**Product**
A small, hand-launched, electric unmanned aircraft with fixed wings.

**Who needs it and why**
- A technical college and its flying club teach aerial survey with it, and their workshop builds it.
- Learners land hard. They need to replace a broken piece of the airframe in the same workshop.

**Volume and cost**
- 60 aircraft a year.
- Middle price: cheap to repair, but bought electronics of good quality are accepted.

**Flying**
- Payload 150 g at the front, with a clear view ahead.
- One person launches it by throwing. With payload it must still fly level at 12 m/s.
- At least 40 minutes at 60 km/h on one charge.
- Full control deflection at up to 25 m/s.
- Gusts and turns to 6.4 g; landings on short grass to 10 g.

**Size and mass**
- At most 3 kg ready to fly, without payload.
- Comes apart by hand, without tools, into pieces no longer than 1.25 m, for a car.
- The workshop's machines take pieces of up to 250 × 250 × 250 mm. Every piece made there must fit them.

**Must work with**
- The club's payload bracket: four M3 holes on 34 × 27 mm.
- The club's flight controller: M3 holes on a 30.5 mm square.
- Battery chargers for 14.8 V packs. Power drawn at 14.8 V: about 470 W.

**Environment**
- Dry weather and strong sun. Rain is not required.
- The aircraft, without its battery, may lie in a closed car at 60 °C.

---

## What a throw, a gust and a landing ask

I plan for 2.5 kg, or 2.65 kg with payload, which weighs 26 N. The limit is 3.15 kg, or 31 N.

- **Throw:** with a greatest lift coefficient of 1.2, a wing of 0.36 m² flies at √(2 × 31 / (1.225 × 0.36 × 1.2)) = 10.8 m/s at the limit.
- **Gust:** each removable panel has 42% of the wing area. At 6.4 g it lifts 70 N, and its own estimated 0.43 kg takes 27 N of that. I design for 45 N.
- **Landing:** the aircraft touches behind the nose and at the tail. The front contact takes about 80%, or 0.8 × 10 × 26 = 208 N. I design for 230 N.

## Keeping the propeller out of the view and the grass

| Choice | Option | At the brief's limits | Result |
|---|---|---|---|
| Motor | nose | a 254 mm disc turns in front of the payload | rejected |
| | tail, pushing | clear nose; needs a long nose for balance | chosen |
| Landing | wheels | legs over 50 mm long, to clear an open blade | rejected |
| | belly, folding propeller | one wear strip and a tail skid | chosen |
| Tail | fin and low tailplane | three panels, one pair near the grass | rejected |
| | V-tail | two panels, both well above the ground | chosen |
| Wing | one piece | 1.83 m long, against 1.25 m | rejected |
| | fixed centre, two panels | panels 0.79 m long | chosen |
| Wing area | 0.28 m² | slowest flight 12.3 m/s | rejected |
| | 0.36 m² | 10.8 m/s | chosen |
| Shells | moulded composite | a mould for every shape; slow repairs | rejected |
| | printed, on carbon tubes | any piece is remade from its file | chosen |

The shaft lies 77 mm above the belly and the blades reach 127 mm from it, so an open blade would hang 50 mm below the belly. The controller therefore brakes the motor before landing, and the air folds the blades aft. In a throw these blades pass the thrower's hand. The flight controller therefore holds the motor still for 0.6 s after it has felt a push of 15 m/s². Over 1.2 m of arm, the weakest such throw takes √(2 × 1.2 / 15) = 0.4 s and ends at 6 m/s; the propeller, 0.6 m behind the hand, is past 0.1 s later. It then starts the motor only if the satellite receiver shows at least 4 m/s, so that a jolt before the throw doesn't start it. A throw at 8 m/s takes 0.3 s, so 0.3 s without thrust remain. At the mass limit the wing then carries only (8 / 10.8)² = 55% of the weight, and the aircraft sinks at 0.45 × 9.81 = 4.4 m/s². With 17 N the motor needs another 2.8 × 3.15 / 17 = 0.5 s to reach 10.8 m/s. In these 0.8 s about 4.4 × 0.8² / 2 = 1.4 m of height are lost, so the throw has to point upward: at 15° it gains 8 × 0.26 × 0.8 = 1.7 m. The delay, the lag of the measured speed, and the height they cost, have to be tested.

## Carrying lift across the seams

Two 10 × 8 mm carbon tubes cross the fuselage. A panel's 45 N acts about 360 mm outside the joint, which makes 16 N m. The two tubes have a section modulus of 116 mm³, so they see 140 MPa. Two tubes also hold the panel against twist.

The weakest section is further out, at the seam 517 mm from the centre. The two panel spars end there, and one 6 × 4 mm tube carries on. About 20.6 N act 175 mm beyond it: 3,600 N mm / 17 mm³ = 212 MPa, with no help from the skin. Pultruded carbon takes several times that.

Each panel slides onto the tubes and is held by two latches. A latch is pushed down over two ball studs, and an O-ring snaps under each ball. It comes off square to the panel's pull, so that pull can't open it.

## Landing on a strip that can be changed

A nylon shoe, 24 × 142 × 3 mm, lies under the belly on three screws. The skin above it is 2.4 mm thick, and beside it, up to the inner floor, 1.6 mm. Two upright webs, two braces and an inner floor lead the load into the fuselage's sides. At the tail, a 4 mm wide skid keeps the folded blades off the ground.

## Turning the control surfaces

An aileron is 359 mm long and 40 mm deep behind its hinge. At 25 m/s the stream's pressure is 383 Pa. Taken as a flat plate square to the stream, with a coefficient of 1.2, the aileron sees 6.6 N at 20 mm, or 0.13 N m. The servo gives 0.2 N m at stall and 0.1 N m continuously, so full deflection at top speed is for short moments only. The ruddervators are smaller and use the same servo.

Servo arm and horn are both 14 mm long, so the surface follows the servo one to one, through 35° each way. Every surface turns on a 2 mm carbon rod in short seats reamed to 2.03 mm.

## Power, and heat beside plastic

A 900 rpm/V motor drives a 10 × 5 inch propeller directly. At 11,000 rpm and 0.26 N m the shaft gives 300 W. I expect 17 N of thrust, 0.65 of the weight. The motor's speed under load suits the propeller, so no reducer is needed, and its own bearings carry the propeller.

At that setting the motor loses about 75 W. It stands in the open on a 2 mm aluminium mount, on four nylon posts 4 mm high. The mount and the nylon plate have separate screws, so no screw carries heat from the motor into the tail cone. Cooling air enters at the nose and leaves onto the motor's base through about 700 mm².

## Balancing with and without the payload

The battery, 600 g and 8.4 Ah, lies on a long tray in the nose. Taken at the nose's front face, the payload acts 431 mm ahead of the balance point. Moving the battery 73 mm aft leaves a shift of (150 × 431 − 600 × 73) / 2,650 = 7.9 mm forward. I estimate the balance at 75 mm behind the leading edge without payload and 67 mm with it. The neutral point is estimated at 86 mm.

## Making sixty sets

At 60 a year no mould pays for itself. Printing asks for shells that stand on one end, with ledges and bosses growing at about 45°.

| Pieces | Material | Process | What it asks of the shape |
|---|---|---|---|
| Fuselage, wing, tail, control surfaces, hatches | ASA | filament printing | 0.8 mm skin, 1.6 or 2.4 mm where loaded; hinge seats reamed |
| Ribs, tray, deck, horns, hinge lugs, covers, small fittings | PETG | filament printing, mostly flat | pull runs along the layers |
| Nose plate, motor plate, latches, catch bolts, shoe | PA12 | powder printing | free choice of openings and grooves |
| Motor mount | aluminium 5052-H32 | laser cutting | flat, 2 mm |
| Catch springs | stainless steel 304 | coiling | 0.4 mm wire |
| Power board | FR4 | etched and populated | 60 × 78 mm |
| Tubes, spars, rods, dowels | carbon fibre | bought, cut to length | straight runs |

ASA stands sun and heat. The 267 mm wide centre segments fit the machine only across its diagonal. The inner wing segments are 249.5 mm long.

Motor, speed controller, servos, receivers, plugs, battery, propeller and screws are bought.

## Leads that part with the wings

Each aileron servo plugs into a socket in the fuselage's wing stub, with 50 mm of slack, before the panel slides home. The tail servos plug in at their panels' roots. Three motor leads run through the boom to a plug under the middle hatch. The battery plug, under the front hatch, is the main isolation. Servos and flight electronics have separate 5 V supplies.

## Building it, and getting back in

1. Peg the rear fuselage segments together dry, push three 2 mm carbon rods through, then run glue into the seams.
2. Slide the electronics deck in from the front. Add pod, nose and shoe.
3. Fit the finished tail panels, the wing tubes, then motor plate and motor.
4. Screw in the battery tray, with its straps already threaded.
5. Plug in the ailerons, slide the panels on, press the latches down and close the hatches. The propeller goes on last.

Shoe, tray, motor and hinge rods come out again without breaking more than thread-locker.

## Check against the brief

- **Payload 150 g, bracket, clear view:** met; the nose plate has the 34 × 27 mm holes.
- **Flight controller:** met, 30.5 mm square.
- **3 kg:** to be weighed. I expect 2.5 kg; fully solid prints could bring it to about 2.9 kg.
- **12 m/s:** 10.8 m/s at the mass limit; to be tested.
- **Thrown by one person:** to be tested, together with the motor's delay.
- **40 minutes:** to be tested. 80% of 124 Wh is 99 Wh. At a glide ratio of 8 and 50% drive efficiency, cruise takes 26 / 8 × 16.7 / 0.5 = 109 W, so about 55 minutes.
- **Full control at 25 m/s:** to be tested. The 0.13 N m lie below the servo's stall torque of 0.2 N m, but above the 0.1 N m that it holds continuously. If the deflection must be held for longer than moments, the ailerons need a servo with at least 0.13 N m continuous torque.
- **6.4 g:** to be tested. The spars hold, even at the 3.15 kg limit, where a panel's load rises to 56 N and the stress to 264 MPa. The front centre segment has a 1.6 mm skin at the wing's leading edge. With 0.8 mm I estimate 12 MPa across its layers under 45 N, and 12 × 56 / 45 = 15 MPa under 56 N, where about 15 hold. Aircraft practice asks a factor of 1.5, so at most 10 MPa; twice the skin leaves about 15 / 2 = 7.5 MPa.
- **10 g landing:** to be tested. 230 N covers 10 g only up to 2.9 kg; at the mass limit the belly takes 0.8 × 10 × 31 = 248 N. With 1.6 mm over the shoe and 0.8 mm beside it, one corner of the belly would hold only about 1.25 times 230 N, where the same factor of 1.5 is asked. Both skins are at least 1.5 times as thick as that, which gives about 1.25 × 230 / 248 × 1.5 = 1.7. The tail skid's 0.2 × 10 × 31 = 62 N, and the battery's 59 N on its tray, have yet to be checked against the strength of skid and tray.
- **14.8 V and 470 W:** the pack is a 14.8 V one, as the chargers need. At 14.8 V full throttle takes 26 A, or 385 W. A fresh pack at 16.8 V gives 32 A, and draws about 540 W for up to 10 s at launch. I ask the buyer whether 470 W is a ceiling there too; if so, the controller must hold the launch to 470 / 16.8 = 28 A.
- **1.25 m:** met; the fuselage is 1.10 m long with the blades folded.
- **By hand:** no tool is needed. The latches' 20 N is an estimate to be tested.
- **250 mm machines:** met by every piece, but the inner wing segments leave only 0.5 mm in height.
- **Replacing a broken piece:** partly missed. Hatches, tail tips, control surfaces and whole wing panels come off; a glued fuselage segment, wing segment or tail panel has to be cut out at its seams. Nose and pod, which take the hard landings, and the tail panels must be screwed on instead of glued; the screws have to be worked out, and add some grams. For the rest I ask the buyer: will cutting at the seams do?
- **60 °C and sun:** to be tested. The ASA shells have margin; the dark PETG pieces and the hot glue round the servos have less. The glue has to be chosen by its softening point, and PETG pieces that give way must become ASA.
- **Cost:** not costed. Bought parts, printing hours and a typical repair have to be priced before release.

I accept three trade-offs. The wing tubes stay in the fuselage, which is therefore 760 mm wide in the car. The open nose limits flying to dry weather. Long ASA pieces tend to warp, and need a brim.

The balance is open too: only about 11 mm lie between the balance and neutral points without payload, and both are estimates. Before the first flight the balance has to be measured and the neutral point worked out more closely. The battery can still go 12 mm forward, which gains 600 × 12 / 2,500 = 2.9 mm; beyond that the nose needs ballast.

I have yet to bring the screwed joints of nose, pod and tail panels into the model that follows. They hold up its release.

design.py (build123d, millimetres) builds the pieces and their assembly, and ends with product, the parts list, where each made piece names the folder of its shop programs. Its other words: bodies: what moves as one, the first standing still; joins: how the copies of a body hold; joints: a tree, each at 0 in the pose drawn; stops: copies that meet at the end of a range; loops: pins that close a linkage; springs: their two ends; cables: drawn only; order: each copy with the way it comes from, and how far; show: about six seconds of the product at work; yearly: how many are made in a year; spec: the ratings, loads, sizes and flows of such a product; drives: what moves each axis; tools: tool points with their payload; balances: it walks, flies, swims or balances. Part 1 of 4:

FILE: design.py
import functools
import math

from build123d import *


# Datum: x along the span (+x is the left wing), y aft from the wing's leading edge, z up from the belly.
SKIN = 0.8  # two beads; all skins and webs
LOADED_WALL = 1.6  # four beads; web and sleeve of each tip spar, the stringers' sleeves under the wing, and the skin where it takes knocks or the wing's lift
GLUE_PLAY = 0.2  # on the diameter of a carbon tube or rod that is glued or pushed into its seat
SLIDE_PLAY = 0.3  # on the diameter of a tube or rod that slides or turns
# Long sleeves are six-sided, with the play across their flats: straight beads print true, and the corners carry the glue along
EDGE = 1.0  # thickness of trailing edges
INSERT_D, INSERT_LONG, INSERT_HOLE, M3_CLEAR = 4, 4, 6, 3.4  # M3 heat-set inserts
DOWEL_D, DOWEL_LONG, DOWEL_BOSS, LEAD_IN = 2, 20, 6, 0.3  # carbon dowels set the segments on each other before they are glued

# Fuselage: y, half width, crown, belly
POD = [(-356, 44, 100, 23), (-325, 50, 111, 17), (-270, 56, 123, 10), (-200, 59, 129, 3), (-120, 62, 130, 0), (-60, 63, 130, 1),
       (-20, 63, 128, 6), (10, 61, 121, 11), (42, 58, 111, 16), (80, 55, 105, 21), (120, 52, 106, 26), (170, 49, 111, 31),
       (216, 47, 112, 35), (290, 42, 108, 40), (364, 38, 104, 45), (420, 34, 101, 50), (470, 31, 99.5, 54), (520, 29, 99, 56), (578, 28, 98.5, 56)]
NOSE_Y, POD_Y, CENTRE_Y, MID_Y, BOOM_Y, CONE_Y, END_Y = -356, -120, -20, 120, 216, 364, 578  # ends of the segments
FRAME_T, FRAME_W, SOCKET_W, SOCKET_T, SPIGOT_LONG, SPIGOT_TOP = 1.5, 4.4, 3, 3.6, 3, 76  # glue frames
WING_FRAME_Y, WING_FRAME_W = 0, 6  # one more frame, at the wing's leading edge, spreads the wing's lift round the pod
SEAMS, SEAM_DOWEL_ANGLE, SEAM_DOWEL_INSET = (MID_Y, BOOM_Y, CONE_Y), 22, 3.8  # two dowels each, above the widest line
BED_TURN, EDGE_BREAK = 45, 0.4  # the centre segments lie across the printer's diagonal
SKID, SKID_W = [(522, 56.3), (566, 46), (578, 46), (578, 57), (530, 57)], 4  # y, z of the skid that keeps the folded propeller off the ground
BROW = (-282, 76)  # y, z: ahead of and above it the skin is thick, and carries the hatch's knuckle
BAND_W, WAIST_Z, SKID_BAND_Y = 16, 66, 500  # thick bands stiffen the flattest skin: the nose's sides and belly, the cone's crown, and its belly over the skid
LAUNCH_GRIP_Z = 40  # under the wing, where the hand holds the aircraft for its launch, the skin is thick below this height
LEADING_SKIN = (50, 96)  # y, z: round the wing's leading edge the skin is thick too; from this rearmost point it grows at 45 degrees
STRINGER_D, STRINGER_LONG = 2, 500
STRINGERS = [((58, 66), (26, 75)), ((-58, 66), (-26, 75)), ((0, 19), (0, 59))]  # x, z at the front and at the rear end
TRAY_Z, TRAY = 32, [(-340, 31), (-105, 45)]  # underside; y and half width of each end
DECK_Z, DECK = 46, [(30, 43), (205, 30)]
TRAY_T, DECK_T, RAIL_T, RAIL_LAP = 3, 2, 1.2, 3.5
TRAY_SCREWS, TRAY_EAR = [(35, -268), (42, -152)], 4.5  # x, y of each pair; the tray lifts out, so that its straps are threaded on the bench

# Belly: the aircraft lands on a nylon shoe, which lies on a flat under a box keel; an inner floor and two braces lead the load into the sides
SHOE_W, SHOE_T, SHOE_Y, SHOE_EDGE, SHOE_RAMP = 24, 3, (-186, -44), 1, 8
SHOE_SCREWS, SHOE_SUNK, COUNTERSUNK_HEAD = (-166, -104, -68), 0.4, (6.72, 1.86)  # y; ISO 10642 M3
SOLE_T, FLOOR_Z, KEEL_X, BRACE_FOOT = 2.4, 22, 12.5, (31, 8)  # x, z where a brace meets the skin
KEEL_END, KEEL_TOE = (-260, 6), -215  # y, z: ahead of the pod the floor sinks into the belly; from this y on the keel is solid
KEEL_BEAD = 2.4  # fills the wedges where floor, web and brace meet

# Nose
RIM_T, RIM_W, LUG_R, PLATE_T, PLATE_Z, PLATE_INSET = 2.4, 5, 5, 3, 57, 3.6
NOSE_SCREWS = [(38.5, 56), (-38.5, 56), (0, 92.5), (0, 29)]
WINDOW, WINDOW_PITCH, TIE_SLOT, TIE_SLOT_X, PAYLOAD_HOLES = (16, 7.8), 10.3, (18, 4), (15, 25), (34, 27)
# Side scoop, a dished teardrop: y, height of its middle, half its height, x of its floor, x of its rim
SCOOP = [(-335, 63.5, 6.5, 49.3, 50), (-327, 64, 8.5, 48.5, 50), (-317, 65, 9, 48, 51), (-305, 64.5, 7.5, 48.2, 52.5), (-295, 63.5, 5.5, 49.3, 54), (-287, 62.7, 3.2, 51.7, 55), (-282, 62.3, 1.5, 55.4, 57)]
SCOOP_GILL = [(-316, 71.5), (-293, 66.8), (-284, 80), (-316, 80)]  # y, z: the air goes in under the upper lip

# Hatches
RAMP, SILL_FRONT, SILL_REAR, SLANT = (-344, 120), (-311, 90), (-38, 81), (-20.5, 140)  # y, z of the front hatch's edge
SILL = [(-321.5, 26), (-311, 39), (-270, 45.5), (-200, 50), (-120, 53.5), (-38, 55)]  # y, half width of the opening
SILL_T, LIP_DEEP, HATCH_GAP = 1.2, 2.5, 0.5
KNUCKLES = [(-331, 109.2, 11.5, 16), (60.3, 113.3, 4, 10)]  # y, z of each hatch's front edge; radius and width of the knuckle under it
TONGUE_T, TONGUE_PLAY, TONGUE_RELIEF, TONGUE_TIP, HATCH_SWING = 2.2, 0.3, 2, -85, 45  # each tongue hooks round its knuckle
LID = [(58, 56), (120, 49), (180, 38), (198, 33)]  # y, half width of the middle hatch
SHOULDER_SEAM, SEAM_W, SEAM_DEEP = [(-5, 0), (0, 16), (13, 29), (27, 41.5), (43, 51.5), (57, 55.6)], 0.8, 0.3  # y, half width of the panel line ahead of it
LID_OPENING = [(63, 5.8), (103, 46), (120, 44), (152, 38), (184.5, 5.8)]  # gabled to print without support
LEDGE_Z, FRAME_GAP = 96, 76  # ledge and opening end above the wing's lower skin; the middle frame is open this wide under them
LID_T, LEDGE_DEEP, LID_PAD_Y, LID_PAD_Z = 1.6, 3, (66, 78), 110.1
CATCHES = [(-37, 124.9), (171, 106.8)]  # y of each knob, z of the pad under it
KNOB, CATCH_TRAVEL = (4, 12, 10), 5
BOLT, BOLT_FRONT, BOLT_TIP, BOLT_RAMP = (8, 8), -10, 16.7, 4
HOUSING_WALL, HOUSING_FRONT, HOUSING_REAR = 1.2, -20, 9
SPRING_D, SPRING_WIRE, SPRING_FITTED, SPRING_FREE, SPRING_COILS = 4, 0.4, 15, 18.5, 10

# Wing: NACA 3412
CHORD, WING_Z, INCIDENCE, CAMBER = 215, 96, 1.5, 3
JOINT_X, RIB_T, KINK_X = 135, 1.5, 535
AILERON_X, TIP_X, CAP_X = 157, 675, 884
CAP_ROOM = 903  # the tip is hollow up to here
INNER_X = 386
MID_X = 517.5  # seam at the aileron's outer end, to print without support
# x, leading edge, trailing edge, rise, thickness in per cent
WING = [(535, 0, 215, 0, 12), (590, 3, 217, 4.3, 12), (650, 14, 219, 9, 12), (710, 32, 221, 13.7, 12), (770, 55, 223, 18.4, 12), (830, 81, 223.5, 23.8, 12),
        (884, 105, 222, 30, 12), (898, 116, 217, 32.4, 11.7), (907, 130, 205, 34.4, 11), (912.5, 144, 193, 35.8, 9.5), (915, 155, 183, 36.5, 5)]
WING_FLANGE = (2.6, 1.2)  # width and thickness of the glue flange at each segment's outer end
WEB_Y = 123  # an upright web stands at each tube, and one more here
JOINER_D, JOINER_LONG, JOINER_Y = 10, 760, (38, 88)
SPAR_D, SPAR_LONG, SPAR_Y = 6, 380, (63, 158)
TIP_SPAR = (440, 88, 97), (816, 137, 119)
OUTER_WEBS = [((510, 39), (910, 136)), ((510, 150), (910, 188))]
STUB_RIBS = [(60, 2), (96, SKIN)]  # x, thickness
WING_DOWELS = [(MID_X, 40, 104), (TIP_X, 165.6, 106.4)]  # on the webs; with the tip spar they set the outer segments' incidence
AILERON_DOWEL_Y = (183, 198)
PLUG, PLUG_IN, SOCKET, HEADER_HIGH = (14, 8, 2.6), 8, (18, 10.2, 5), 11.8  # keyed three-pin servo plugs at 2.54 pitch, and their shrouds
PLUG_AT, PLUG_WAY, SOCKET_RIB = (141, 94.5), (9, 3.8), (114.8, 118)  # each lead's way lets its plug through; a rib backs the socket
GPS, GPS_AT, GPS_WAY = (22, 22, 8), (120, 63, 89), 10  # the way through the ribs lets its six-pole JST GH plug through
HINGE_Y, AILERON_R, HINGE_ROD_D, HINGE_ROD_LONG, COVE_GAP, END_GAP, LUG_T = 175, 5.5, 2, 400, 0.6, 0.6, 1.8
HINGE_ROD_X = 129.5  # the dry rod stands out of the root: it is the incidence pin, and is drawn out there to free the aileron
HINGE_REAM, HINGE_LAND, HINGE_WIDE = 2.03, 6, 2.4  # all hinge rods lie in short reamed lands; between these their sleeves are printed wide
COLLAR, COLLAR_X, COLLAR_SCREW = (6, 3.5), 140, (2, 3)  # a DIN 705 collar, in a pocket under the root, locks the aileron's rod in its panel
THROW = 35  # each control surface, either way
LATCH_Y, LATCH, LATCH_PITCH, LATCH_TAB, LATCH_HOLE = (25, 143), (56, 16, 4.4), 32, (4, 14, 8), 4.2
# A latch is pushed down over two ball studs, one on each side of the joint, and pulled off by its tab; an O-ring snaps under each ball
BALL_D, BALL_Z, BALL_TOP, STUD_NECK, STUD_FLANGE, STUD_THREAD = 4, 3, 4.2, 2.6, 0.6, 4  # ball stud M3
O_RING, RING_GROOVE, RING_LIP = (3, 1.5), (6.8, 1.7), (4.8, 0.9)  # bore and cord; diameter and height of its groove, and of the lip under it
LATCH_LIFT = 10  # it is then clear of the studs

# V-tail, in a panel's own frame: x along its span from the centreline, z across it
TAIL_Z, DIHEDRAL, TAIL_ROOT = 81.7, 33.5, 46
TAIL_TIP = 226.5  # seam at the ruddervator's outer end, to print without support
# x, leading edge, trailing edge, thickness in per cent
TAIL = [(46, 429, 578, 10), (120, 453, 585, 9.3), (200, 479, 592, 8.5), (245, 497, 595, 8), (269, 511, 590, 8), (283, 527, 583, 7.5), (290.5, 543, 575, 6), (293, 553, 568, 4)]
# Where each panel's root fillet runs out on the cone: degrees round the root's section (0 at its nose, positive above), and degrees round the cone from its crown
FILLET_FOOT = [(-180, 92), (-110, 97), (-65, 96), (-30, 76), (0, 46), (30, 21), (70, 6), (110, 4), (180, 4)]
FILLET_Y, FILLET_SUNK = 404, 0.15  # its foremost point; it ends a hair inside the cone's skin
FILLET_GABLE, ROOT_WALL = 3.5, 1.6  # the room inside closes in a gable; the wall that the panel is glued to
RUDDER_X, RUDDER_Y, RUDDER_SWEEP, RUDDER_R, RUDDER_ROD_LONG = 52, 553, 4.6, (3.3, 2.9), 193
TAIL_SPAR_D, TAIL_SPARS, TAIL_SPAR_X, TAIL_SPAR_SWEEP = 4, [(470, 175), (539, 120)], 18, 7  # y at the root, length
RUDDER_ROD_X, SADDLE_RIB = 46.3, (26.8, 1.6)  # the dry rod is shut in between saddle and tip, and comes out when the tip is off
KEY, KEY_Y, KEY_SCREW_X, KEY_SEAT = (24, 8, 3.5), 516, -6, -3.9  # glued in the tip, and screwed in the panel from below
KEY_SCREW, KEY_PILOT = (2.2, 6.5, 4.2), 1.7  # shank, length, head
BAY_LINES, BAY_LINE_END = (490, 525), 86  # the servo bay's walls show as two short seams on top

# Servo drive, from the horn's place on the hinge: x outboard, y aft, z up; all four alike
AILERON_HORN_X, RUDDER_HORN_X = 428, 86
SHAFT_Y, SHAFT_Z, ARM, ARM_T, HORN_T = -43, -2, 14, 2, 2.1
SERVO, SERVO_BASE, SERVO_SHAFT, SERVO_LUGS = (24, 22.5, 12), -31.5, 5.5, (17.5, 20, 32)  # micro servo, 22.5 x 12, 32 over the lugs
SEAT_Z = SHAFT_Z - SERVO[2] / 2
# x, y from the shaft; a well behind the servo and beside its end takes the lead and its slack
POCKET = [(-39.5, 10.6), (-27, 10.6), (-22.4, 6), (-14.3, 6), (-14.3, 10.6), (-1, 10.6), (5.5, 4.5), (5.5, -5), (-11.3, -22), (-14.3, -22), (-14.3, -17.3), (-39.5, -17.3)]
COVER_X, COVER_Y, COVER_T, COVER_SCREWS = (-41, 7.5), (-75.5, -22.5), 1.2, [(-18, -70.5), (-18, -27.5)]
LEAD_AT, LEAD_WINDOW, TAIL_SOCKET_X, CORE_D = (-37.4, -1), (9.6, 4.6), -43.7, 1.1
HORN = [(3.5, 0), (13.5, 0), (13.5, -2), (2.8, -17.2), (-3, -17.2), (-3, -12), (3.5, -5.6)]
CLEVIS, CLEVIS_SLOT, PIN_D, PIN_HOLE = (15, 5.5, 4), (7, 2.3), 1.6, 1.65  # M2 clevis: length from its pin, width, height; depth and width of its slot
PUSHROD_D, PUSHROD_LONG = 2, 25  # half a turn of a clevis sets the neutral by 0.8 degrees

# Propeller drive
MOTOR_Z, MOTOR_D, MOTOR_LONG, MOTOR_SHAFT, MOTOR_HOLES = 77, 35, 32, 5, (19, 25)  # outrunner base: M3 on 19 and 25
POWER_D = 3.6  # 14 AWG silicone wire, 2.1 mm2: battery, controller and phases
PHASE_X = 21.6  # the three leads leave the motor's base forward, beside the mount
OUTLET_D, OUTLET, PILOT = 26, (50, 14), (1, 2)  # all cooling air leaves through the bulkhead, onto the motor's base; wall and length of the plate's pilot in it
MOTOR_PLATE_T, PLATE_SCREWS = 3, [(25, 96), (-25, 96), (11, 62.5), (-11, 62.5)]
PLATE_EARS = [(0, 99.8), (12, 100.1), (22, 102.2), (33, 106.7), (34.5, 102.5), (31, 95), (28.5, 84)]  # x, z of the saddle's end
PLATE_LIP = (6, 1)  # long, thick; it laps over the saddle
MOUNT_T, MOUNT_R, MOUNT_EAR, MOUNT_BORE, VENT_R, VENT_D, VENT_TURN = 2, 19.5, 8.4, 10, 13, 6, 42  # the motor stands in the open, on aluminium
MOUNT_PITCH, MOUNT_LIFT = (36, 24), 4  # the mount stands on four nylon posts, with screws of its own: no metal leads from the motor to the cone
SHAFT_STUB, BELL_T, BELL_VENTS = 1.5, 4, (12, 4.6, 8)  # the stub centres the adapter; radius, size and number of the vents round it
ADAPTER_D, ADAPTER_T, ADAPTER_PCD, ADAPTER_SCREW, STUD_LONG = 20, 5, 13, (2.5, 6), 19  # bolt-on adapter with an M6 stud
YOKE, YOKE_FLOOR, YOKE_PIN, BLADE_PIVOT, BLADE_ROOT = (35, 11, 10), 1.7, 3, 13, (10, 6, 8)  # the blades fold aft for landing
PROP_PITCH, PROP_PARKED = 127, 21
BLADE = [(21, 5.6, 5), (30, 14, 3.8), (40, 21, 2.9), (55, 24, 2.3), (75, 22, 1.9), (100, 16, 1.4), (118, 10, 1.1), (127, 4, 0.9)]  # radius, chord, thickness

# Equipment
BATTERY, BATTERY_Y, STRAP_Y, STRAP = (43, 145, 43), -269.5, (-295, -215), (20, 1.2)
GRIP, BATTERY_STOP, BATTERY_SHIFT = (25, 228, 2), (30, 4.3, 8), 85  # the pack trims the aircraft anywhere from the stop to so far behind it
BATTERY_TRIM = 12  # without a payload it lies so far behind the stop
STRAP_SLOT = (4, 22)
XT60, XT60_Y, XT60_Z, XT60_GRIP = (16, 16, 8), -52, 60, 14  # the battery's socket stands upright on the keel, 56 behind the pack's rearmost place
XT60_FLANGE, XT60_WALL = (34, 16, 3), 1.6  # XT60E-M: two M3 screws 25 apart, one over each web of the keel
MR60, MR60_AT = (21, 16, 8), (16, 174)  # the motor's connector, under the middle hatch
WAIST, TIE, SOCKET_STOP = 1, (3.6, 1.1), (2.4, 2)  # its socket lies against a stop, with a cable tie round its waist
BOARD_W, BOARD_ENDS, BOARD_T, BOARD_Y, BOARD_LIFT = 60, (-36, 42), 1.6, 107, 5
STACK_Y, STACK_PITCH, STACK_LIFT = 6, 30.5, 12  # flight controller pattern 30.5 x 30.5, clear of the rear joiner
ESC, ESC_AT, RECEIVER, RECEIVER_AT = (26, 50, 9), (-16, 179), (22, 13, 5), (0, 45)
POWER_PADS = {"battery+": (23, -29), "battery-": (23, -17.5), "motor+": (-23, -29), "motor-": (-23, -17.5)}  # on the board
BOARD_CORNER, PAD_HOLE, HARNESS_AT, HARNESS_SOCKET = 3, 3.75, (-26, 9), (4.3, 15.8, 4.1)  # JST GH, ten poles
HEADER_X, HEADER_Y, THROTTLE_AT = (-23.6, -12, 12, 23.6), 37.5, (-26, -6)  # the gap in the middle is the way to the flight controller's USB socket


# ---------------------------------------------------------------- curves and plain solids

def fair(rows, at):
    """The row at that place, on curves that pass through the given rows and never overshoot them."""
    k = min(max(sum(row[0] <= at for row in rows) - 1, 0), len(rows) - 2)
    step = rows[k + 1][0] - rows[k][0]
    t, out = (at - rows[k][0]) / step, []
    for column in range(1, len(rows[0])):
        rates = [(b[column] - a[column]) / (b[0] - a[0]) for a, b in zip(rows, rows[1:])]
        slopes = [rates[0], *(2 * p * q / (p + q) if p * q > 0 else 0 for p, q in zip(rates, rates[1:])), rates[-1]]
        out.append((1 + 2 * t) * (1 - t) ** 2 * rows[k][column] + t * t * (3 - 2 * t) * rows[k + 1][column]
                   + step * t * (1 - t) * ((1 - t) * slopes[k] - t * slopes[k + 1]))
    return out


def steps(start, end, count):
    return [start + (end - start) * k / count for k in range(count + 1)]


def closing_steps(start, end, count):
    """Steps that grow shorter toward a rounded tip."""
    return [start + (end - start) * math.sin(a) / math.sin(1.35) for a in steps(0, 1.35, count)]


def tan(degrees):
    return math.tan(math.radians(degrees))


def block(x=(-1000, 1000), y=(-1000, 1000), z=(-200, 400)):
    (x0, x1), (y0, y1), (z0, z1) = sorted(x), sorted(y), sorted(z)
    return Solid.make_box(x1 - x0, y1 - y0, z1 - z0, Plane(origin=(x0, y0, z0)))


def bar(start, end, diameter):
    way = Vector(end) - Vector(start)
    return Solid.make_cylinder(diameter / 2, way.length, Plane(origin=start, z_dir=way))


def hex_bar(start, end, flats, corner=(0, 0, 1)):
    """Six-sided, with an edge toward corner."""
    way = Vector(end) - Vector(start)
    plane, radius = Plane(origin=start, x_dir=way.cross(Vector(corner)).cross(way), z_dir=way), flats / math.sqrt(3)
    corners = [plane.from_local_coords((radius * math.cos(a), radius * math.sin(a), 0)) for a in map(math.radians, range(0, 360, 60))]
    return Solid.extrude(Face(Wire.make_polygon(corners)), way)


def spindle(centre, way, profile):
    """A round solid about the line through centre, from points (along, radius)."""
    outline = Face(Wire.make_polygon([(radius, 0, along) for along, radius in profile]))
    return Plane(origin=centre, z_dir=way).location * Solid.revolve(outline, 360, Axis.Z)


def lead_in(centre, way, bore):
    """The chamfers of a bore on both sides of a seam."""
    inner, reach = bore / 2 - 0.1, LEAD_IN + 0.1
    return spindle(centre, way, [(-reach, 0), (-reach, inner), (0, inner + reach), (reach, inner), (reach, 0)])


def dowel_bore(centre, way):
    radius, deep = (DOWEL_D + GLUE_PLAY) / 2, DOWEL_LONG / 2 + 0.3
    return spindle(centre, way, [(-deep, 0), (-deep, radius), (-LEAD_IN, radius), (0, radius + LEAD_IN), (LEAD_IN, radius), (deep, radius), (deep, 0)])


def hinge_way(start, way, long, lands):
    """A hinge rod's way: printed wide, but for the lands (mouth and end along it), which are reamed; each mouth has a lead-in."""
    wide, fit = (HINGE_ROD_D + SLIDE_PLAY) / 2, HINGE_REAM / 2
    profile = [(-2, wide), (long, wide)]
    for mouth, end in lands:
        step = math.copysign(LEAD_IN, end - mouth)
        profile += [(mouth - 2 * step, wide), (mouth - step, fit + 2 * LEAD_IN), (mouth + step, fit), (end, fit), (end + step, wide)]
    return spindle(start, way, [(-2, 0), *sorted(profile), (long, 0)])


def duct(x, centre, size):
    """An oblong passage along x, about a y, z point."""
    (y, z), (wide, high) = centre, size
    return block(x, (y - wide / 2, y + wide / 2), (z - high / 2, z + high / 2))


def across(points, x):
    """An outline of y, z points, drawn out along x."""
    return Solid.extrude(Face(Wire.make_polygon([(x[0], y, z) for y, z in points])), (x[1] - x[0], 0, 0))


def upright(points, z):
    """An outline of x, y points, drawn out along z."""
    return Solid.extrude(Face(Wire.make_polygon([(x, y, z[0]) for x, y in points])), (0, 0, z[1] - z[0]))


def plan(rows, grow=0.0):
    """The x, y outline of rows (y, half width)."""
    return [(w + grow, y) for y, w in rows] + [(-w - grow, y) for y, w in reversed(rows)]


def web(start, end, thickness=SKIN):
    """An upright wall between two x, y points."""
    side = (Vector(*end) - Vector(*start)).normalized().cross(Vector(0, 0, thickness / 2))
    return upright([((Vector(*p) + side * s).X, (Vector(*p) + side * s).Y) for p, s in ((start, 1), (end, 1), (end, -1), (start, -1))], (-50, 200))


def other_hand(piece, about=Plane.YZ):
    with BuildPart() as mirrored:
        add(piece)
        mirror(about=about, mode=Mode.REPLACE)
    return mirrored.part


# ---------------------------------------------------------------- aerofoils

def depth(u, chord, thick, end=EDGE):
    """Half the thickness of a NACA four-digit section at the share u of its chord."""
    full = thick / 100 * chord
    base = 5 * (0.2969 * math.sqrt(u) - 0.126 * u - 0.3516 * u**2 + 0.2843 * u**3 - 0.1036 * u**4)
    return full * base + EDGE / 2 * u + (end - EDGE) / 2 * u * (1 - 2 * base)


def mean_line(u):
    return CAMBER / 100 * ((0.8 * u - u * u) / 0.16 if u < 0.4 else (0.2 + 0.8 * u - u * u) / 0.36)


def aerofoil(surface, place, inset=0.0, gable=False):
    """The outline of surface(u, side) -> (y, z), laid by place(y, z). With inset: the room inside, whose nose may be a gable."""
    def point(angle, side):
        u = lambda a: (1 - math.cos(a)) / 2
        here = Vector(*surface(u(angle), side))
        if inset:
            along = (Vector(*surface(u(angle + 0.001), side)) - Vector(*surface(u(angle - 0.001), side))).normalized()
            here += Vector(along.Y, -along.X) * (inset * side)
        return here

    spline = lambda points: Edge.make_spline([place(p.X, p.Y) for p in points], parameters=list(range(len(points))))
    if not inset:
        angles = steps(0, math.pi, 16)
        curve = spline([point(a, 1) for a in reversed(angles)] + [point(a, -1) for a in angles[1:]])
        return Wire([curve, Edge.make_line(curve @ 1, curve @ 0)])
    roomy = lambda a: point(a, 1).Y - point(a, -1).Y > 0.8
    last = next(a for a in steps(3.1, 1, 420) if roomy(a))
    upper, lower = ([point(a, side) for a in steps(0.42 if gable else 0.24, last, 12)] for side in (1, -1))
    apex = (upper[0] + lower[0]) / 2 - Vector((0.6 if gable else 0.22) * (upper[0].Y - lower[0].Y), 0)
    line = lambda a, b: Edge.make_line(place(a.X, a.Y), place(b.X, b.Y))
    return Wire([line(apex, upper[0]), spline(upper), line(upper[-1], lower[-1]), spline(lower[::-1]), line(lower[0], apex)])


def wing_surface(x, thin=1.0):
    lead, trail, rise, thick = fair(WING, max(x, KINK_X))
    chord = trail - lead
    return lambda u, side: (lead + u * chord, WING_Z + rise - (lead + u * chord) * tan(INCIDENCE) + chord * mean_line(u) + side * depth(u, chord, thick * thin))


def wing_z(y, side=0):
    """Height of the inner wing's upper skin (1), mean line (0) or lower skin (-1)."""
    return wing_surface(0)(y / CHORD, side)[1]


def wing_section(x, inset=0.0, gable=False, thin=1.0):
    return aerofoil(wing_surface(x, thin), lambda y, z: (x, y, z), inset, gable)


def straight_wing(x0, x1, inset=0.0, gable=False):
    return Solid.extrude(Face(wing_section(x0, inset, gable)), (x1 - x0, 0, 0))


def tail_section(x, inset=0.0, thin=1.0):
    lead, trail, thick = fair(TAIL, x)
    return aerofoil(lambda u, side: (lead + u * (trail - lead), side * depth(u, trail - lead, thick * thin)), lambda y, z: (x, y, z), inset, gable=True)


def flap_section(x, hinge, radius, trail, inset=0.0):
    """A control surface: a round nose about the hinge (y, z) and two flats to the trailing edge (y, z)."""
    centre, tail = Vector(x, *hinge), Vector(x, *trail)
    way, up = (tail - centre).normalized(), Vector(1, 0, 0).cross(tail - centre).normalized()
    lean = (radius - EDGE / 2) / (tail - centre).length
    reach = (radius - inset - 0.4) / lean
    nose = [centre + (way * lean + up * side * math.sqrt(1 - lean**2)) * (radius - inset) for side in (1, -1)]
    ends = [centre + way * reach + up * side * 0.4 if inset else tail + Vector(0, 0, side * EDGE / 2) for side in (1, -1)]
    return Wire([Edge.make_three_point_arc(nose[0], centre - way * (radius - inset), nose[1]),
                 Edge.make_line(nose[1], ends[1]), Edge.make_line(ends[1], ends[0]), Edge.make_line(ends[0], nose[0])])


# ---------------------------------------------------------------- frames of the mechanisms

HINGE_Z = wing_z(HINGE_Y)
PANEL_X = JOINT_X + RIB_T
STUB_X = JOINT_X - RIB_T
AILERON_DRIVE = Location((AILERON_HORN_X, HINGE_Y, HINGE_Z))
MOUNT_Y = END_Y + MOTOR_PLATE_T + MOUNT_LIFT
MOTOR_Y = MOUNT_Y + MOUNT_T
ADAPTER_SEAT = MOTOR_LONG + ADAPTER_T
TRAY_HOLES = [(side * x, y) for x, y in TRAY_SCREWS for side in (1, -1)]
STRAP_STATIONS = (*STRAP_Y, STRAP_Y[1] + BATTERY_SHIFT)  # each has its strap: the front two hold the pack without a payload, the rear two with one
SOCKET_SEAT = (SOCKET[1] + 0.3, SOCKET[2] + 0.3)
TIP_WAY = (Vector(TIP_SPAR[1]) - Vector(TIP_SPAR[0])).normalized()
# The reamed lands, each by the x of its mouth and its end; a control surface has one beside each fixed seat
ROOT_LAND, OUTER_LAND = (PANEL_X, AILERON_X + 0.5), (MID_X, MID_X + HINGE_LAND)
AILERON_LANDS = [(x, x + way * HINGE_LAND) for x, way in ((AILERON_X + END_GAP, 1), (INNER_X, 1), (MID_X - END_GAP, -1))]
PANEL_LAND, TIP_LAND = (RUDDER_X - END_GAP, TAIL_ROOT - 0.5), (TAIL_TIP, TAIL_TIP + HINGE_LAND)
RUDDER_LANDS = [(x, x + way * HINGE_LAND) for x, way in ((RUDDER_X, 1), (TAIL_TIP - END_GAP, -1))]
AILERON_DOWELS = [(INNER_X, y, HINGE_Z + (wing_z(CHORD) - HINGE_Z) * (y - HINGE_Y) / (CHORD - HINGE_Y)) for y in AILERON_DOWEL_Y]


def aileron_hinge(x):
    return Vector(x, HINGE_Y, HINGE_Z)


def rudder_hinge(x):
    return Vector(x, RUDDER_Y + (x - RUDDER_X) * tan(RUDDER_SWEEP), 0)


def tail_spar(y, x):
    return Vector(x, y + (x - TAIL_ROOT) * tan(TAIL_SPAR_SWEEP), 0)


def tail_frame(side):
    return Location((0, 0, TAIL_Z), (0, -side * DIHEDRAL, 0))


def rudder_drive(side):
    return Location((side * RUDDER_HORN_X, rudder_hinge(RUDDER_HORN_X).Y, 0), (0, 0, side * RUDDER_SWEEP))


def key_frame(side):
    """In the middle of the tail tip's key, which lies along the hinge."""
    return Location((side * TAIL_TIP, KEY_Y, 0), (0, 0, side * RUDDER_SWEEP))


def seam_dowel(side, y):
    """A fuselage dowel's middle, and the way from it to the skin."""
    width, crown, belly = fair(POD, y)
    high, angle = (crown - belly) / 2, math.radians(SEAM_DOWEL_ANGLE)
    outward = Vector(side * high * math.cos(angle), 0, width * math.sin(angle)).normalized()
    return Vector(side * width * math.cos(angle), y, belly + high * (1 + math.sin(angle))) - outward * SEAM_DOWEL_INSET, outward


def latch_frame(side, y):
    """On the skin at the latch's inboard stud: x outboard, z square to the skin."""
    normal = Vector(0, wing_z(y - 0.5, 1) - wing_z(y + 0.5, 1), 1)
    return Plane(origin=(side * (JOINT_X - LATCH_PITCH / 2), y, wing_z(y, 1)), x_dir=(side, 0, 0), z_dir=normal).location


def stringer(ends, y):
    (x0, z0), (x1, z1) = ends
    share = (y - CENTRE_Y) / STRINGER_LONG
    return Vector(x0 + (x1 - x0) * share, y, z0 + (z1 - z0) * share)


def tip_spar(x):
    start, end = map(Vector, TIP_SPAR)
    return start + (end - start) * ((x - start.X) / (end.X - start.X))


# ---------------------------------------------------------------- fuselage

def hoop(y, inset=0.0, at=None):
    """The fuselage's section at y, drawn at y or at another place."""
    here, next_to = fair(POD, y), fair(POD, y + 0.1)
    width, crown, belly = (v + way * inset * math.hypot(1, (n - v) / 0.1) for v, n, way in zip(here, next_to, (-1, -1, 1)))
    high = (crown - belly) / 2
    point = lambda a: Vector(width * math.sin(a), y if at is None else at, belly + high * (1 - math.cos(a)))
    handle = lambda a: Vector(width * math.cos(a), 0, high * math.sin(a)) * (4 / 3 * tan(22.5))
    turns = [math.radians(a) for a in range(45, 410, 90)]
    return Wire([Edge.make_bezier(point(a), point(a) + handle(a), point(b) - handle(b), point(b)) for a, b in zip(turns, turns[1:])])


@functools.cache
def pod(y0, y1, inset=0.0):
    """The fuselage's body; with inset, the room inside it, which runs past both ends."""
    past = 1 if inset else 0
    return Solid.make_loft([hoop(y, inset) for y in steps(y0 - past, y1 + past, max(round((y1 - y0) / 24), 5))])


def oval(y, inset, y0, y1):
    return Solid.extrude(Face(hoop(y, inset, at=y0)), (0, y1 - y0, 0))


def bed_frame(y, way, width=FRAME_W, thickness=FRAME_T):
    """A flat glue frame at the end that stands on the printer's bed; way leads into the segment."""
    return block(y=(y - 2 * way, y + way * thickness)) - oval(y, width, y - 9, y + 9)


def top_frame(y, way, width=FRAME_W):
    """A glue frame at the upper end, carried on a corbel some 50 degrees steep."""
    foot = y + way * (FRAME_T + 1.2 * width)
    bore = Solid.make_loft([hoop(y, width, at=y - 3 * way), hoop(y, width, at=y + way * FRAME_T), hoop(foot, 0.2)], ruled=True)
    return block(y=(y - 2 * way, foot - 0.1 * way)) - bore


def spigot(y):
    """The two lips that enter the frame of the segment ahead, above its floor."""
    return (oval(y, SOCKET_W + 0.2, y - SPIGOT_LONG, y + 0.5) - oval(y, FRAME_W - 0.05, y - 9, y + 9)) & block(z=(FLOOR_Z + 1, SPIGOT_TOP))


def rails(z, rows, y):
    """Two ledges along the skin that carry a tray."""
    (y0, w0), (y1, w1) = rows
    half = lambda at: w0 + (w1 - w0) * (at - y0) / (y1 - y0) - RAIL_LAP
    between = [(y[0] - 1, half(y[0]) + 8), (y[0] + 7, half(y[0] + 7)), (y[1] + 1, half(y[1] + 1))]
    return block(y=y, z=(z - RAIL_T, z)) - upright(plan(between), (z - 5, z + 5))


def tray_boss(x, y):
    """Under a rail, round an insert; it grows from the skin at 45 degrees."""
    side, inner = math.copysign(1, x), abs(x) - INSERT_D
    return upright([(side * u, y + v) for u, v in ((inner, -INSERT_D), (inner + 24, -INSERT_D - 24), (inner + 24, INSERT_D), (inner, INSERT_D))], (TRAY_Z - INSERT_HOLE - 1.2, TRAY_Z))


def keel(y, z):
    """Floor, webs and braces, from the seam between nose and pod to where the floor lies at y, z."""
    with BuildSketch(Plane.XZ.offset(-POD_Y)) as section:
        with Locations((0, FLOOR_Z)):
            Rectangle(140, SKIN, align=(Align.CENTER, Align.MAX))
        for side in (1, -1):
            head = Vector(side * KEEL_X, FLOOR_Z - SKIN / 2)
            for foot in (Vector(side * KEEL_X, 0), Vector(side * BRACE_FOOT[0], BRACE_FOOT[1])):
                with Locations(head):
                    Rectangle(40, SKIN, rotation=math.degrees(math.atan2(foot.Y - head.Y, foot.X - head.X)), align=(Align.MIN, Align.CENTER))
            with Locations(head):
                Circle(KEEL_BEAD)
        with Locations((0, FLOOR_Z)):
            Rectangle(140, 2 * KEEL_BEAD, align=(Align.CENTER, Align.MIN), mode=Mode.SUBTRACT)
    run = Vector(0, y - POD_Y, z - FLOOR_Z)
    return Solid.extrude(section.sketch.face().moved(Location(run * -0.03)), run * 1.06)


def keel_toe():
    """Where the keel's cells would be slivers."""
    (front, low), under = KEEL_END, SKIN / 2
    high = low + (FLOOR_Z - low) * (KEEL_TOE - front) / (POD_Y - front)
    return across([(front, -5), (front, low - under), (KEEL_TOE, high - under), (KEEL_TOE, -5)], (-60, 60))


def belly_skin(start, y0, y1):
    """The thick skin under the keel's floor, from where the floor lies at start (y, z)."""
    (front, low), rear, under = start, y1 + 0.5, SKIN / 2
    return across([(front, -5), (rear, -5), (rear, FLOOR_Z - under), (front, low - under)], (-70, 70)) - pod(y0, y1, LOADED_WALL)


def sole(*screws):
    """The thick skin over the shoe, with a boss for each of its inserts."""
    foot, top = SHOE_T + SOLE_T - 1, SHOE_T + INSERT_HOLE + 1.6
    reach = INSERT_D + top - foot
    return [block(z=(-5, SHOE_T + SOLE_T)), *(across([(y - reach, foot), (y - INSERT_D, top), (y + INSERT_D, top), (y + reach, foot)], (-INSERT_D - 0.4, INSERT_D + 0.4)) for y in screws)]


def shoe_seat(*screws):
    return [block(z=(-5, SHOE_T)), *(bar((0, y, 0), (0, y, SHOE_T + INSERT_HOLE), INSERT_D) for y in screws)]


def socket_post(side):
    """A web of the keel rises to the battery's socket, and thickens round its insert at 45 degrees."""
    x, front, rear = side * KEEL_X, XT60_Y - INSERT_D - 0.4, XT60_Y + INSERT_D + 0.4
    wall = across([(front, FLOOR_Z - 0.4), (front, XT60_Z), (rear + 4, XT60_Z), (CENTRE_Y + 2, XT60_Z - (CENTRE_Y - rear - 2)), (CENTRE_Y + 2, FLOOR_Z - 0.4)], (x - XT60_WALL / 2, x + XT60_WALL / 2))
    outline = [(x + hand * u, y) for hand, rows in ((1, 1), (-1, -1)) for u, y in ((INSERT_D, front), (INSERT_D, rear), (XT60_WALL / 2, rear + 4))[::rows]]
    return wall + upright(outline, (XT60_Z - INSERT_HOLE - 1.6, XT60_Z))


def stringer_side(ends):
    """The way from a stringer to the skin."""
    x = ends[0][0]
    return Vector(math.copysign(1, x), 0, 0) if x else Vector(0, 0, -1)


def channels(y0, y1, tapered=False, wall=SKIN):
    """The stringers' sleeves, each on a web to the skin; a tapered one runs out at its rear end."""
    out = []
    for ends in STRINGERS:
        front, rear, outward = stringer(ends, y0), stringer(ends, y1), stringer_side(ends)
        flat = outward.cross(Vector(0, 1, 0))
        fin = lambda corners, t: Solid.extrude(Face(Wire.make_polygon([p - flat * (t / 2) for p in corners])), flat * t)
        sleeve = hex_bar(front, rear, STRINGER_D + SLIDE_PLAY + 2 * wall, outward) + fin([front, rear, rear + outward * 16, front + outward * 16], wall)
        if tapered:
            sleeve &= fin([front - outward * 4, stringer(ends, y1 - 26) - outward * 4, rear + outward * 16, front + outward * 16], 8)
        out.append(sleeve)
    return out


def stringer_bores():
    return [hex_bar(stringer(ends, CENTRE_Y - 5), stringer(ends, CENTRE_Y + STRINGER_LONG + 1), STRINGER_D + SLIDE_PLAY, stringer_side(ends)) for ends in STRINGERS]


def seam_bosses(*seams):
    """What takes the dowels on both sides of a seam; each boss runs out into the skin."""
    out, half, reach = [], DOWEL_BOSS / 2, DOWEL_LONG / 2 + 1.5
    for centre, outward in (seam_dowel(side, y) for y in seams for side in (1, -1)):
        flank = outward.cross(Vector(0, 1, 0))
        corners = [centre + outward * r + Vector(0, y, 0) - flank * half for r, y in ((-half, -reach), (-half, reach), (7, reach + 12), (7, -reach - 12))]
        out.append(Solid.extrude(Face(Wire.make_polygon(corners)), flank * DOWEL_BOSS))
    return out


def seam_bores(*seams):
    """The dowels' holes, and the stringers' lead-ins, which are also the wells for their glue."""
    dowels = [dowel_bore(seam_dowel(side, y)[0], (0, 1, 0)) for y in seams for side in (1, -1)]
    return dowels + [lead_in(stringer(ends, y), (0, 1, 0), STRINGER_D + 2 * SLIDE_PLAY) for y in seams for ends in STRINGERS]


def hatch_cut(ramp=0.0, sill=0.0, slant=0.0):
    """All that lies above the front hatch's edge; ramp and slant move its ends aft, sill lifts its sides."""
    fall = (SILL_REAR[1] - SILL_FRONT[1]) / (SILL_REAR[0] - SILL_FRONT[0])
    moved = lambda p, aft: (p[0] + aft, p[1] + sill + aft * fall)
    return across([moved(RAMP, ramp), moved(SILL_FRONT, ramp), moved(SILL_REAR, slant), moved(SLANT, slant), (RAMP[0], SLANT[1] + sill)], (-80, 80))


def sill():
    """The ledge round the front hatch's opening."""
    return hatch_cut(ramp=-SILL_T, sill=-SILL_T, slant=25) - upright(plan([*SILL, (10, SILL[-1][1])]), (60, 150))


def knuckle(y, z, radius, wide):
    """The round boss that a hatch's tongue hooks under; it runs out forward at 45 degrees."""
    return bar((-wide / 2, y, z), (wide / 2, y, z), 2 * radius) + across([(y, z), (y - 1.414 * radius, z), (y - 0.7 * radius, z - 0.7 * radius)], (-wide / 2, wide / 2))


def tongue(y, z, radius, wide, root, grow=0.0):
    """A part of a ring round a knuckle, from the angle root down to the tip; grown, it is the notch that it passes."""
    inner, outer = radius + TONGUE_PLAY - grow, radius + TONGUE_PLAY + TONGUE_T + (TONGUE_RELIEF if grow else 0)
    face = Face(Wire.make_polygon([(x, y + r, z) for x, r in ((-wide / 2 - grow, inner), (wide / 2 + grow, inner), (wide / 2 + grow, outer), (-wide / 2 - grow, outer))]))
    axis = Axis((0, y, z), (1, 0, 0))
    return Solid.revolve(face.rotate(axis, TONGUE_TIP), root - TONGUE_TIP, axis)


def scoop(side, grow=0.0):
    """The dish; grown, it is the wall behind it."""
    sections = []
    for y in steps(SCOOP[0][0], SCOOP[-1][0], 14):
        z, half, floor, rim = fair(SCOOP, y)
        slope = (fair(SCOOP, y + 0.1)[2] - floor) / 0.1
        high, deep = half + 1.1 * grow, rim - floor + grow * math.hypot(1, slope)
        point = lambda a: Vector(side * (rim - deep * math.cos(a)), y, z + high * math.sin(a))
        dish = Edge.make_spline([point(a) for a in steps(-1.8, 1.8, 12)], parameters=list(range(13)))
        outside = Vector(side * 70, y, z)
        sections.append(Wire([dish, Edge.make_line(dish @ 1, outside), Edge.make_line(outside, dish @ 0)]))
    return Solid.make_loft(sections)


@functools.cache
def make_nose():
    with BuildPart() as room:
        add(pod(NOSE_Y, POD_Y, SKIN))
        add(block(y=(NOSE_Y - 2, NOSE_Y + RIM_T)), mode=Mode.SUBTRACT)
        add(top_frame(POD_Y, -1, SOCKET_W), mode=Mode.SUBTRACT)
        add(sill() - oval(NOSE_Y + RIM_T, 1, NOSE_Y, POD_Y), mode=Mode.SUBTRACT)
        add(knuckle(*KNUCKLES[0]), mode=Mode.SUBTRACT)
        sides = block(y=(NOSE_Y, POD_Y), z=(WAIST_Z - BAND_W / 2, WAIST_Z + BAND_W / 2)) - across(SCOOP_GILL, (-80, 80))
        for thick in (block(y=(NOSE_Y, BROW[0]), z=(BROW[1], 140)), sides, block((-BAND_W / 2, BAND_W / 2), (NOSE_Y, KEEL_TOE), (0, TRAY_Z))):
            add(thick - pod(NOSE_Y, POD_Y, LOADED_WALL), mode=Mode.SUBTRACT)
        add(rails(TRAY_Z, TRAY, (TRAY[0][0] - 7, POD_Y - SPIGOT_LONG - 0.5)), mode=Mode.SUBTRACT)
        add([tray_boss(x, y) for x, y in TRAY_HOLES], mode=Mode.SUBTRACT)
        add(keel(*KEEL_END), mode=Mode.SUBTRACT)
        add(keel_toe(), mode=Mode.SUBTRACT)
        add(belly_skin(KEEL_END, NOSE_Y, POD_Y), mode=Mode.SUBTRACT)
        add(sole(*SHOE_SCREWS[:1]), mode=Mode.SUBTRACT)
        for side in (1, -1):
            add(scoop(side, LOADED_WALL) - across(SCOOP_GILL, (-80, 80)), mode=Mode.SUBTRACT)
    with BuildPart() as nose:
        add(pod(NOSE_Y, POD_Y))
        add(room.part, mode=Mode.SUBTRACT)
        add(hatch_cut(), mode=Mode.SUBTRACT)
        add([scoop(1), scoop(-1), tongue(*KNUCKLES[0], root=-20, grow=0.25)], mode=Mode.SUBTRACT)
        add(shoe_seat(*SHOE_SCREWS[:1]), mode=Mode.SUBTRACT)
        add([bar((x, y, TRAY_Z - INSERT_HOLE), (x, y, TRAY_Z + 1), INSERT_D) for x, y in TRAY_HOLES], mode=Mode.SUBTRACT)
        with BuildSketch(Plane.XZ.offset(-NOSE_Y)):  # the mouth, with four lugs
            width, crown, belly = POD[0][1:]
            with Locations((0, (crown + belly) / 2)):
                Ellipse(width - RIM_W, (crown - belly) / 2 - RIM_W)
            with Locations(*NOSE_SCREWS):
                Circle(LUG_R, mode=Mode.SUBTRACT)
                Circle(M3_CLEAR / 2)
        extrude(amount=-RIM_T, mode=Mode.SUBTRACT)
    return nose.part


@functools.cache
def make_pod():
    with BuildPart() as room:
        add(pod(POD_Y, CENTRE_Y, SKIN))
        add(bed_frame(CENTRE_Y, -1, SOCKET_W, SOCKET_T), mode=Mode.SUBTRACT)
        add(top_frame(POD_Y, 1), mode=Mode.SUBTRACT)
        add(sill() & block(z=(0, SILL_FRONT[1])) - across([(SILL_REAR[0], SILL_REAR[1]), (20, SILL_REAR[1] - 2), (20, 150), (SILL_REAR[0], 150)], (-80, 80)), mode=Mode.SUBTRACT)
        add(keel(CENTRE_Y, FLOOR_Z), mode=Mode.SUBTRACT)
        add(belly_skin((POD_Y - 0.5, FLOOR_Z), POD_Y, CENTRE_Y), mode=Mode.SUBTRACT)
        add(sole(*SHOE_SCREWS[1:]), mode=Mode.SUBTRACT)
        add([socket_post(1), socket_post(-1)], mode=Mode.SUBTRACT)
    with BuildPart() as segment:
        add(pod(POD_Y, CENTRE_Y))
        add(room.part, mode=Mode.SUBTRACT)
        add(hatch_cut(), mode=Mode.SUBTRACT)
        add(spigot(POD_Y))
        add(shoe_seat(*SHOE_SCREWS[1:]), mode=Mode.SUBTRACT)
        add([bar((x, XT60_Y, XT60_Z - INSERT_HOLE), (x, XT60_Y, XT60_Z + 1), INSERT_D) for x in (KEEL_X, -KEEL_X)], mode=Mode.SUBTRACT)
    return segment.part

@functools.cache
def make_belly_shoe():
    """The wear strip; it is changed by its three screws."""
    (front, rear), head = SHOE_Y, COUNTERSUNK_HEAD[0]
    with BuildPart() as shoe:
        with BuildSketch():
            with Locations((0, (front + rear) / 2)):
                SlotOverall(rear - front, SHOE_W, rotation=90)
        extrude(amount=SHOE_T)
        chamfer(shoe.edges().group_by(Axis.Z)[0], SHOE_EDGE)
        for end, way in ((front, 1), (rear, -1)):  # a ramp at each end
            add(across([(end, 0), (end + way * SHOE_RAMP, 0), (end, SHOE_T - SHOE_EDGE)], (-SHOE_W, SHOE_W)), mode=Mode.SUBTRACT)
        seat = [(0, 0), (0, head / 2), (SHOE_SUNK, head / 2), (SHOE_SUNK + (head - M3_CLEAR) / 2, M3_CLEAR / 2), (SHOE_T, M3_CLEAR / 2), (SHOE_T, 0)]
        add([spindle((0, y, 0), (0, 0, 1), seat) for y in SHOE_SCREWS], mode=Mode.SUBTRACT)
    return shoe.part


def catch_pad(y, z, half=BOLT[0] / 2 + 0.3 + HOUSING_WALL, aft=HOUSING_REAR + 1):
    """The flat under a hatch that takes the catch's housing; it rises at 45 degrees."""
    front = y + HOUSING_FRONT - HOUSING_WALL - 0.5
    return across([(front - 8, z + 7), (front, z), (y + aft, z), (y + aft, z + 7)], (-half, half))


def knob_slot(y, z):
    return block((-KNOB[0] / 2 - 0.3, KNOB[0] / 2 + 0.3), (y - KNOB[1] / 2 - CATCH_TRAVEL, y + KNOB[1] / 2), (z - 1, z + 20))


def front_hatch(y0, y1, way, pads=()):
    """One half of the front hatch: skin, a rib at the joint, and a flange with a lip along each sill."""
    gabled = [(-314, 6.8), (-276, 44.3), *SILL[2:], (0, SILL[-1][1])]
    with BuildPart() as room:
        add(pod(y0, y1, SKIN))
        add(hatch_cut(ramp=2.2, sill=0.9, slant=20) + upright(plan(gabled, -1.3), (70, 100)), mode=Mode.INTERSECT)
        add(bed_frame(POD_Y, way, 5, 1.2), mode=Mode.SUBTRACT)
        for pad in pads:
            add(pad, mode=Mode.SUBTRACT)
    with BuildPart() as lip:
        add(upright(plan(SILL[2:], -0.3), (60, 100)))
        add(upright(plan([(-280, SILL[2][1]), *SILL[2:], (0, SILL[-1][1])], -1.25), (60, 100)), mode=Mode.SUBTRACT)
        add(hatch_cut(sill=-LIP_DEEP) - hatch_cut(sill=0.5), mode=Mode.INTERSECT)
        add(block(y=(y0, min(y1, SILL_REAR[0] - 12))), mode=Mode.INTERSECT)
    with BuildPart() as hatch:
        add(pod(y0, y1))
        add(hatch_cut(ramp=2 * HATCH_GAP, slant=-HATCH_GAP), mode=Mode.INTERSECT)
        add(room.part, mode=Mode.SUBTRACT)
        add(lip.part)
    return hatch.part


@functools.cache
def make_front_hatch_fore():
    with BuildPart() as hatch:
        add(front_hatch(NOSE_Y, POD_Y, -1))
        add(tongue(*KNUCKLES[0], root=-37))
    return hatch.part


@functools.cache
def make_front_hatch_aft():
    with BuildPart() as hatch:
        add(front_hatch(POD_Y, CENTRE_Y, 1, [catch_pad(*CATCHES[0], half=30, aft=20)]))
        add(knob_slot(*CATCHES[0]), mode=Mode.SUBTRACT)
    return hatch.part


@functools.cache
def centre_body(inset=0.0):
    """Pod and wing centre as one."""
    reach = STUB_X + (1 if inset else 0)
    return pod(CENTRE_Y, BOOM_Y, inset) + straight_wing(-reach, reach, inset, gable=inset == SKIN)


def lid_cut(gap=0.0):
    """All that lies within the middle hatch's outline; its ends are bevelled at 45 degrees."""
    (front, _), (rear, _) = LID[0], LID[-1]
    z0, z1 = wing_z(front, 1), fair(POD, rear)[1]
    bevels = across([(front - 9 + gap, z0 + 9), (front + z0 - 97 + gap, 97), (rear - z1 + 97 - gap, 97), (rear + 9 - gap, z1 + 9)], (-70, 70))
    return upright(plan([(front - 12, LID[0][1] + 1.4), *LID[1:-1], (rear + 9, LID[-1][1] - 2.5)], -gap), (90, 130)) & bevels


def latch_boss(y, x, way=0):
    """A solid bar under the upper skin for a latch's insert; way: the side on which it rises at 45 degrees."""
    top, half = wing_z(y, 1), 4.5
    return across([(y - half - (13 if way < 0 else 0), top + 3), (y - half, top - 8.5), (y + half, top - 8.5), (y + half + (13 if way > 0 else 0), top + 3)], x)


def shoulder_seam(wide):
    """A curtain of that width along the panel line."""
    line = Edge.make_spline([Vector(x, y, 100) for x, y in [(-w, y) for y, w in SHOULDER_SEAM[:0:-1]] + [(w, y) for y, w in SHOULDER_SEAM]])
    left, right = (Edge.make_spline([line @ t + (line % t).cross(Vector(0, 0, side * wide / 2)) for t in steps(0, 1, 16)]) for side in (1, -1))
    return Solid.extrude(Face(Wire([left, Edge.make_line(left @ 1, right @ 1), right, Edge.make_line(right @ 0, left @ 0)])), (0, 0, 35))


def receiver_window(x):
    """The satellite receiver slides out here once the left panel is off."""
    return block(x, (GPS_AT[1] - GPS[1] / 2 - 0.4, GPS_AT[1] + GPS[1] / 2 + 0.4), (GPS_AT[2], GPS_AT[2] + GPS[2] + 0.8))


def span_bore(y, diameter, x):
    return bar((x[0], y, wing_z(y)), (x[1], y, wing_z(y)), diameter)


def centre_segment(y0, y1, latch_y):
    """A fuselage segment with its part of both wing stubs; it is printed from the joint in the middle."""
    way = -1 if y1 == MID_Y else 1
    far, seams = (y0, [MID_Y]) if way < 0 else (y1, [MID_Y, BOOM_Y])
    with BuildPart() as room:
        add(centre_body(SKIN))
        add(block(y=(y0 - 0.5, y1 + 0.5)), mode=Mode.INTERSECT)
        add(upright(plan([(LID[0][0] - 4, LID[0][1]), *LID[1:-1], (LID[-1][0] + 4, LID[-1][1])], 3), (LEDGE_Z, 130)) - centre_body(LEDGE_DEEP), mode=Mode.SUBTRACT)
        add(bed_frame(MID_Y, way), mode=Mode.SUBTRACT)
        add(top_frame(far, -way), mode=Mode.SUBTRACT)
        add(rails(DECK_Z, DECK, (DECK[0][0] - 7, BOOM_Y)), mode=Mode.SUBTRACT)
        add(channels(y0 - 2, y1 + 2, wall=LOADED_WALL if way < 0 else SKIN), mode=Mode.SUBTRACT)
        add(seam_bosses(*seams), mode=Mode.SUBTRACT)
        for side in (1, -1):
            for x, thickness in [*STUB_RIBS, (STUB_X - RIB_T, 4)]:
                add(block((side * x, side * (x + thickness)), (1, CHORD), (84, 130)), mode=Mode.SUBTRACT)
            add(latch_boss(latch_y, (side * (JOINT_X - LATCH_PITCH / 2 - 5), side * JOINT_X), -way), mode=Mode.SUBTRACT)
        if way < 0:  # the leading edge's frame, the panel line's backing, the middle hatch's knuckle, the thick skin of launch grip and leading edge, and the seat of the satellite receiver
            add(top_frame(WING_FRAME_Y, 1, WING_FRAME_W) - straight_wing(-JOINT_X, JOINT_X, SKIN, gable=True), mode=Mode.SUBTRACT)
            add(shoulder_seam(4) - centre_body(SKIN + SEAM_DEEP), mode=Mode.SUBTRACT)
            add(knuckle(*KNUCKLES[1]), mode=Mode.SUBTRACT)
            (tip, high), half = LEADING_SKIN, STUB_RIBS[1][0] + SKIN / 2  # it ends within a rib
            thick = [(y0 - 0.7, 0), (y1 + 0.7, 0), (y1 + 0.7, LAUNCH_GRIP_Z), (tip - high + LAUNCH_GRIP_Z, LAUNCH_GRIP_Z), (tip, high), (tip + high - 140, 140), (y0 - 0.7, 140)]
            add(across(thick, (-half, half)) - centre_body(LOADED_WALL), mode=Mode.SUBTRACT)
            (x, y, z), half = GPS_AT, GPS[1] / 2
            add(across([(y - half, z - 5), (y - half, z), (y + half, z), (y + half + 10, z - 5)], (x - GPS[0] / 2, STUB_X)), mode=Mode.SUBTRACT)
        else:  # the catch's keeper, the ribs behind the wing sockets, and the incidence pins' bosses
            add(block((-18, 18), (CATCHES[1][0] - 5, LID[-1][0] + 3), (CATCHES[1][1] + 0.1, 130)), mode=Mode.SUBTRACT)
            for side in (1, -1):
                add(block([side * x for x in SOCKET_RIB], (MID_Y - 2, PLUG_AT[0] + 8), (84, 130)), mode=Mode.SUBTRACT)
                boss = [(JOINT_X, HINGE_Y - 13), (HINGE_ROD_X - 2, HINGE_Y - 3), (HINGE_ROD_X - 2, HINGE_Y + 3), (JOINT_X, HINGE_Y + 3)]
                add(upright([(side * x, y) for x, y in boss], (84, 130)), mode=Mode.SUBTRACT)
    with BuildPart() as segment:
        add(centre_body())
        add(block(y=(y0, y1)), mode=Mode.INTERSECT)
        add(room.part, mode=Mode.SUBTRACT)
        add(lid_cut() - centre_body(LID_T), mode=Mode.SUBTRACT)
        add(upright(plan(LID_OPENING), (LEDGE_Z, 130)), mode=Mode.SUBTRACT)
        add(block((-FRAME_GAP / 2, FRAME_GAP / 2), (MID_Y - 2 * FRAME_T, MID_Y + 2 * FRAME_T), (70, 130)), mode=Mode.SUBTRACT)
        if way < 0:
            add(shoulder_seam(SEAM_W) - centre_body(SEAM_DEEP), mode=Mode.SUBTRACT)
            add(spigot(CENTRE_Y))
            add([span_bore(y, JOINER_D + SLIDE_PLAY, (-JOINT_X, JOINT_X)) for y in JOINER_Y], mode=Mode.SUBTRACT)
            add(receiver_window((STUB_X - 3, JOINT_X)), mode=Mode.SUBTRACT)
            add(span_bore(GPS_AT[1], GPS_WAY, (50, 100)).moved(Location((0, 0, -4))), mode=Mode.SUBTRACT)
        else:
            for side in (1, -1):
                add(duct((side * 50, side * JOINT_X), PLUG_AT, PLUG_WAY), mode=Mode.SUBTRACT)
                add(duct((side * (JOINT_X - SOCKET[0]), side * JOINT_X), PLUG_AT, SOCKET_SEAT), mode=Mode.SUBTRACT)
                add(span_bore(HINGE_Y, HINGE_ROD_D + SLIDE_PLAY, (side * (HINGE_ROD_X - 0.3), side * JOINT_X)), mode=Mode.SUBTRACT)
        add(stringer_bores(), mode=Mode.SUBTRACT)
        add(seam_bores(*seams), mode=Mode.SUBTRACT)
        for side in (1, -1):
            with Locations(latch_frame(side, latch_y)):
                Hole(INSERT_D / 2, INSERT_HOLE + 0.5)
    with BuildPart() as on_bed:
        add(segment.part, rotation=(0, BED_TURN, 0))
        box = on_bed.part.bounding_box()  # the four outermost edges are broken
        add(block((box.min.X + EDGE_BREAK, box.max.X - EDGE_BREAK), z=(box.min.Z + EDGE_BREAK, box.max.Z - EDGE_BREAK)), mode=Mode.INTERSECT)
    return on_bed.part


@functools.cache
def make_centre_front():
    return centre_segment(CENTRE_Y, MID_Y, LATCH_Y[0])


@functools.cache
def make_centre_rear():
    return centre_segment(MID_Y, BOOM_Y, LATCH_Y[1])
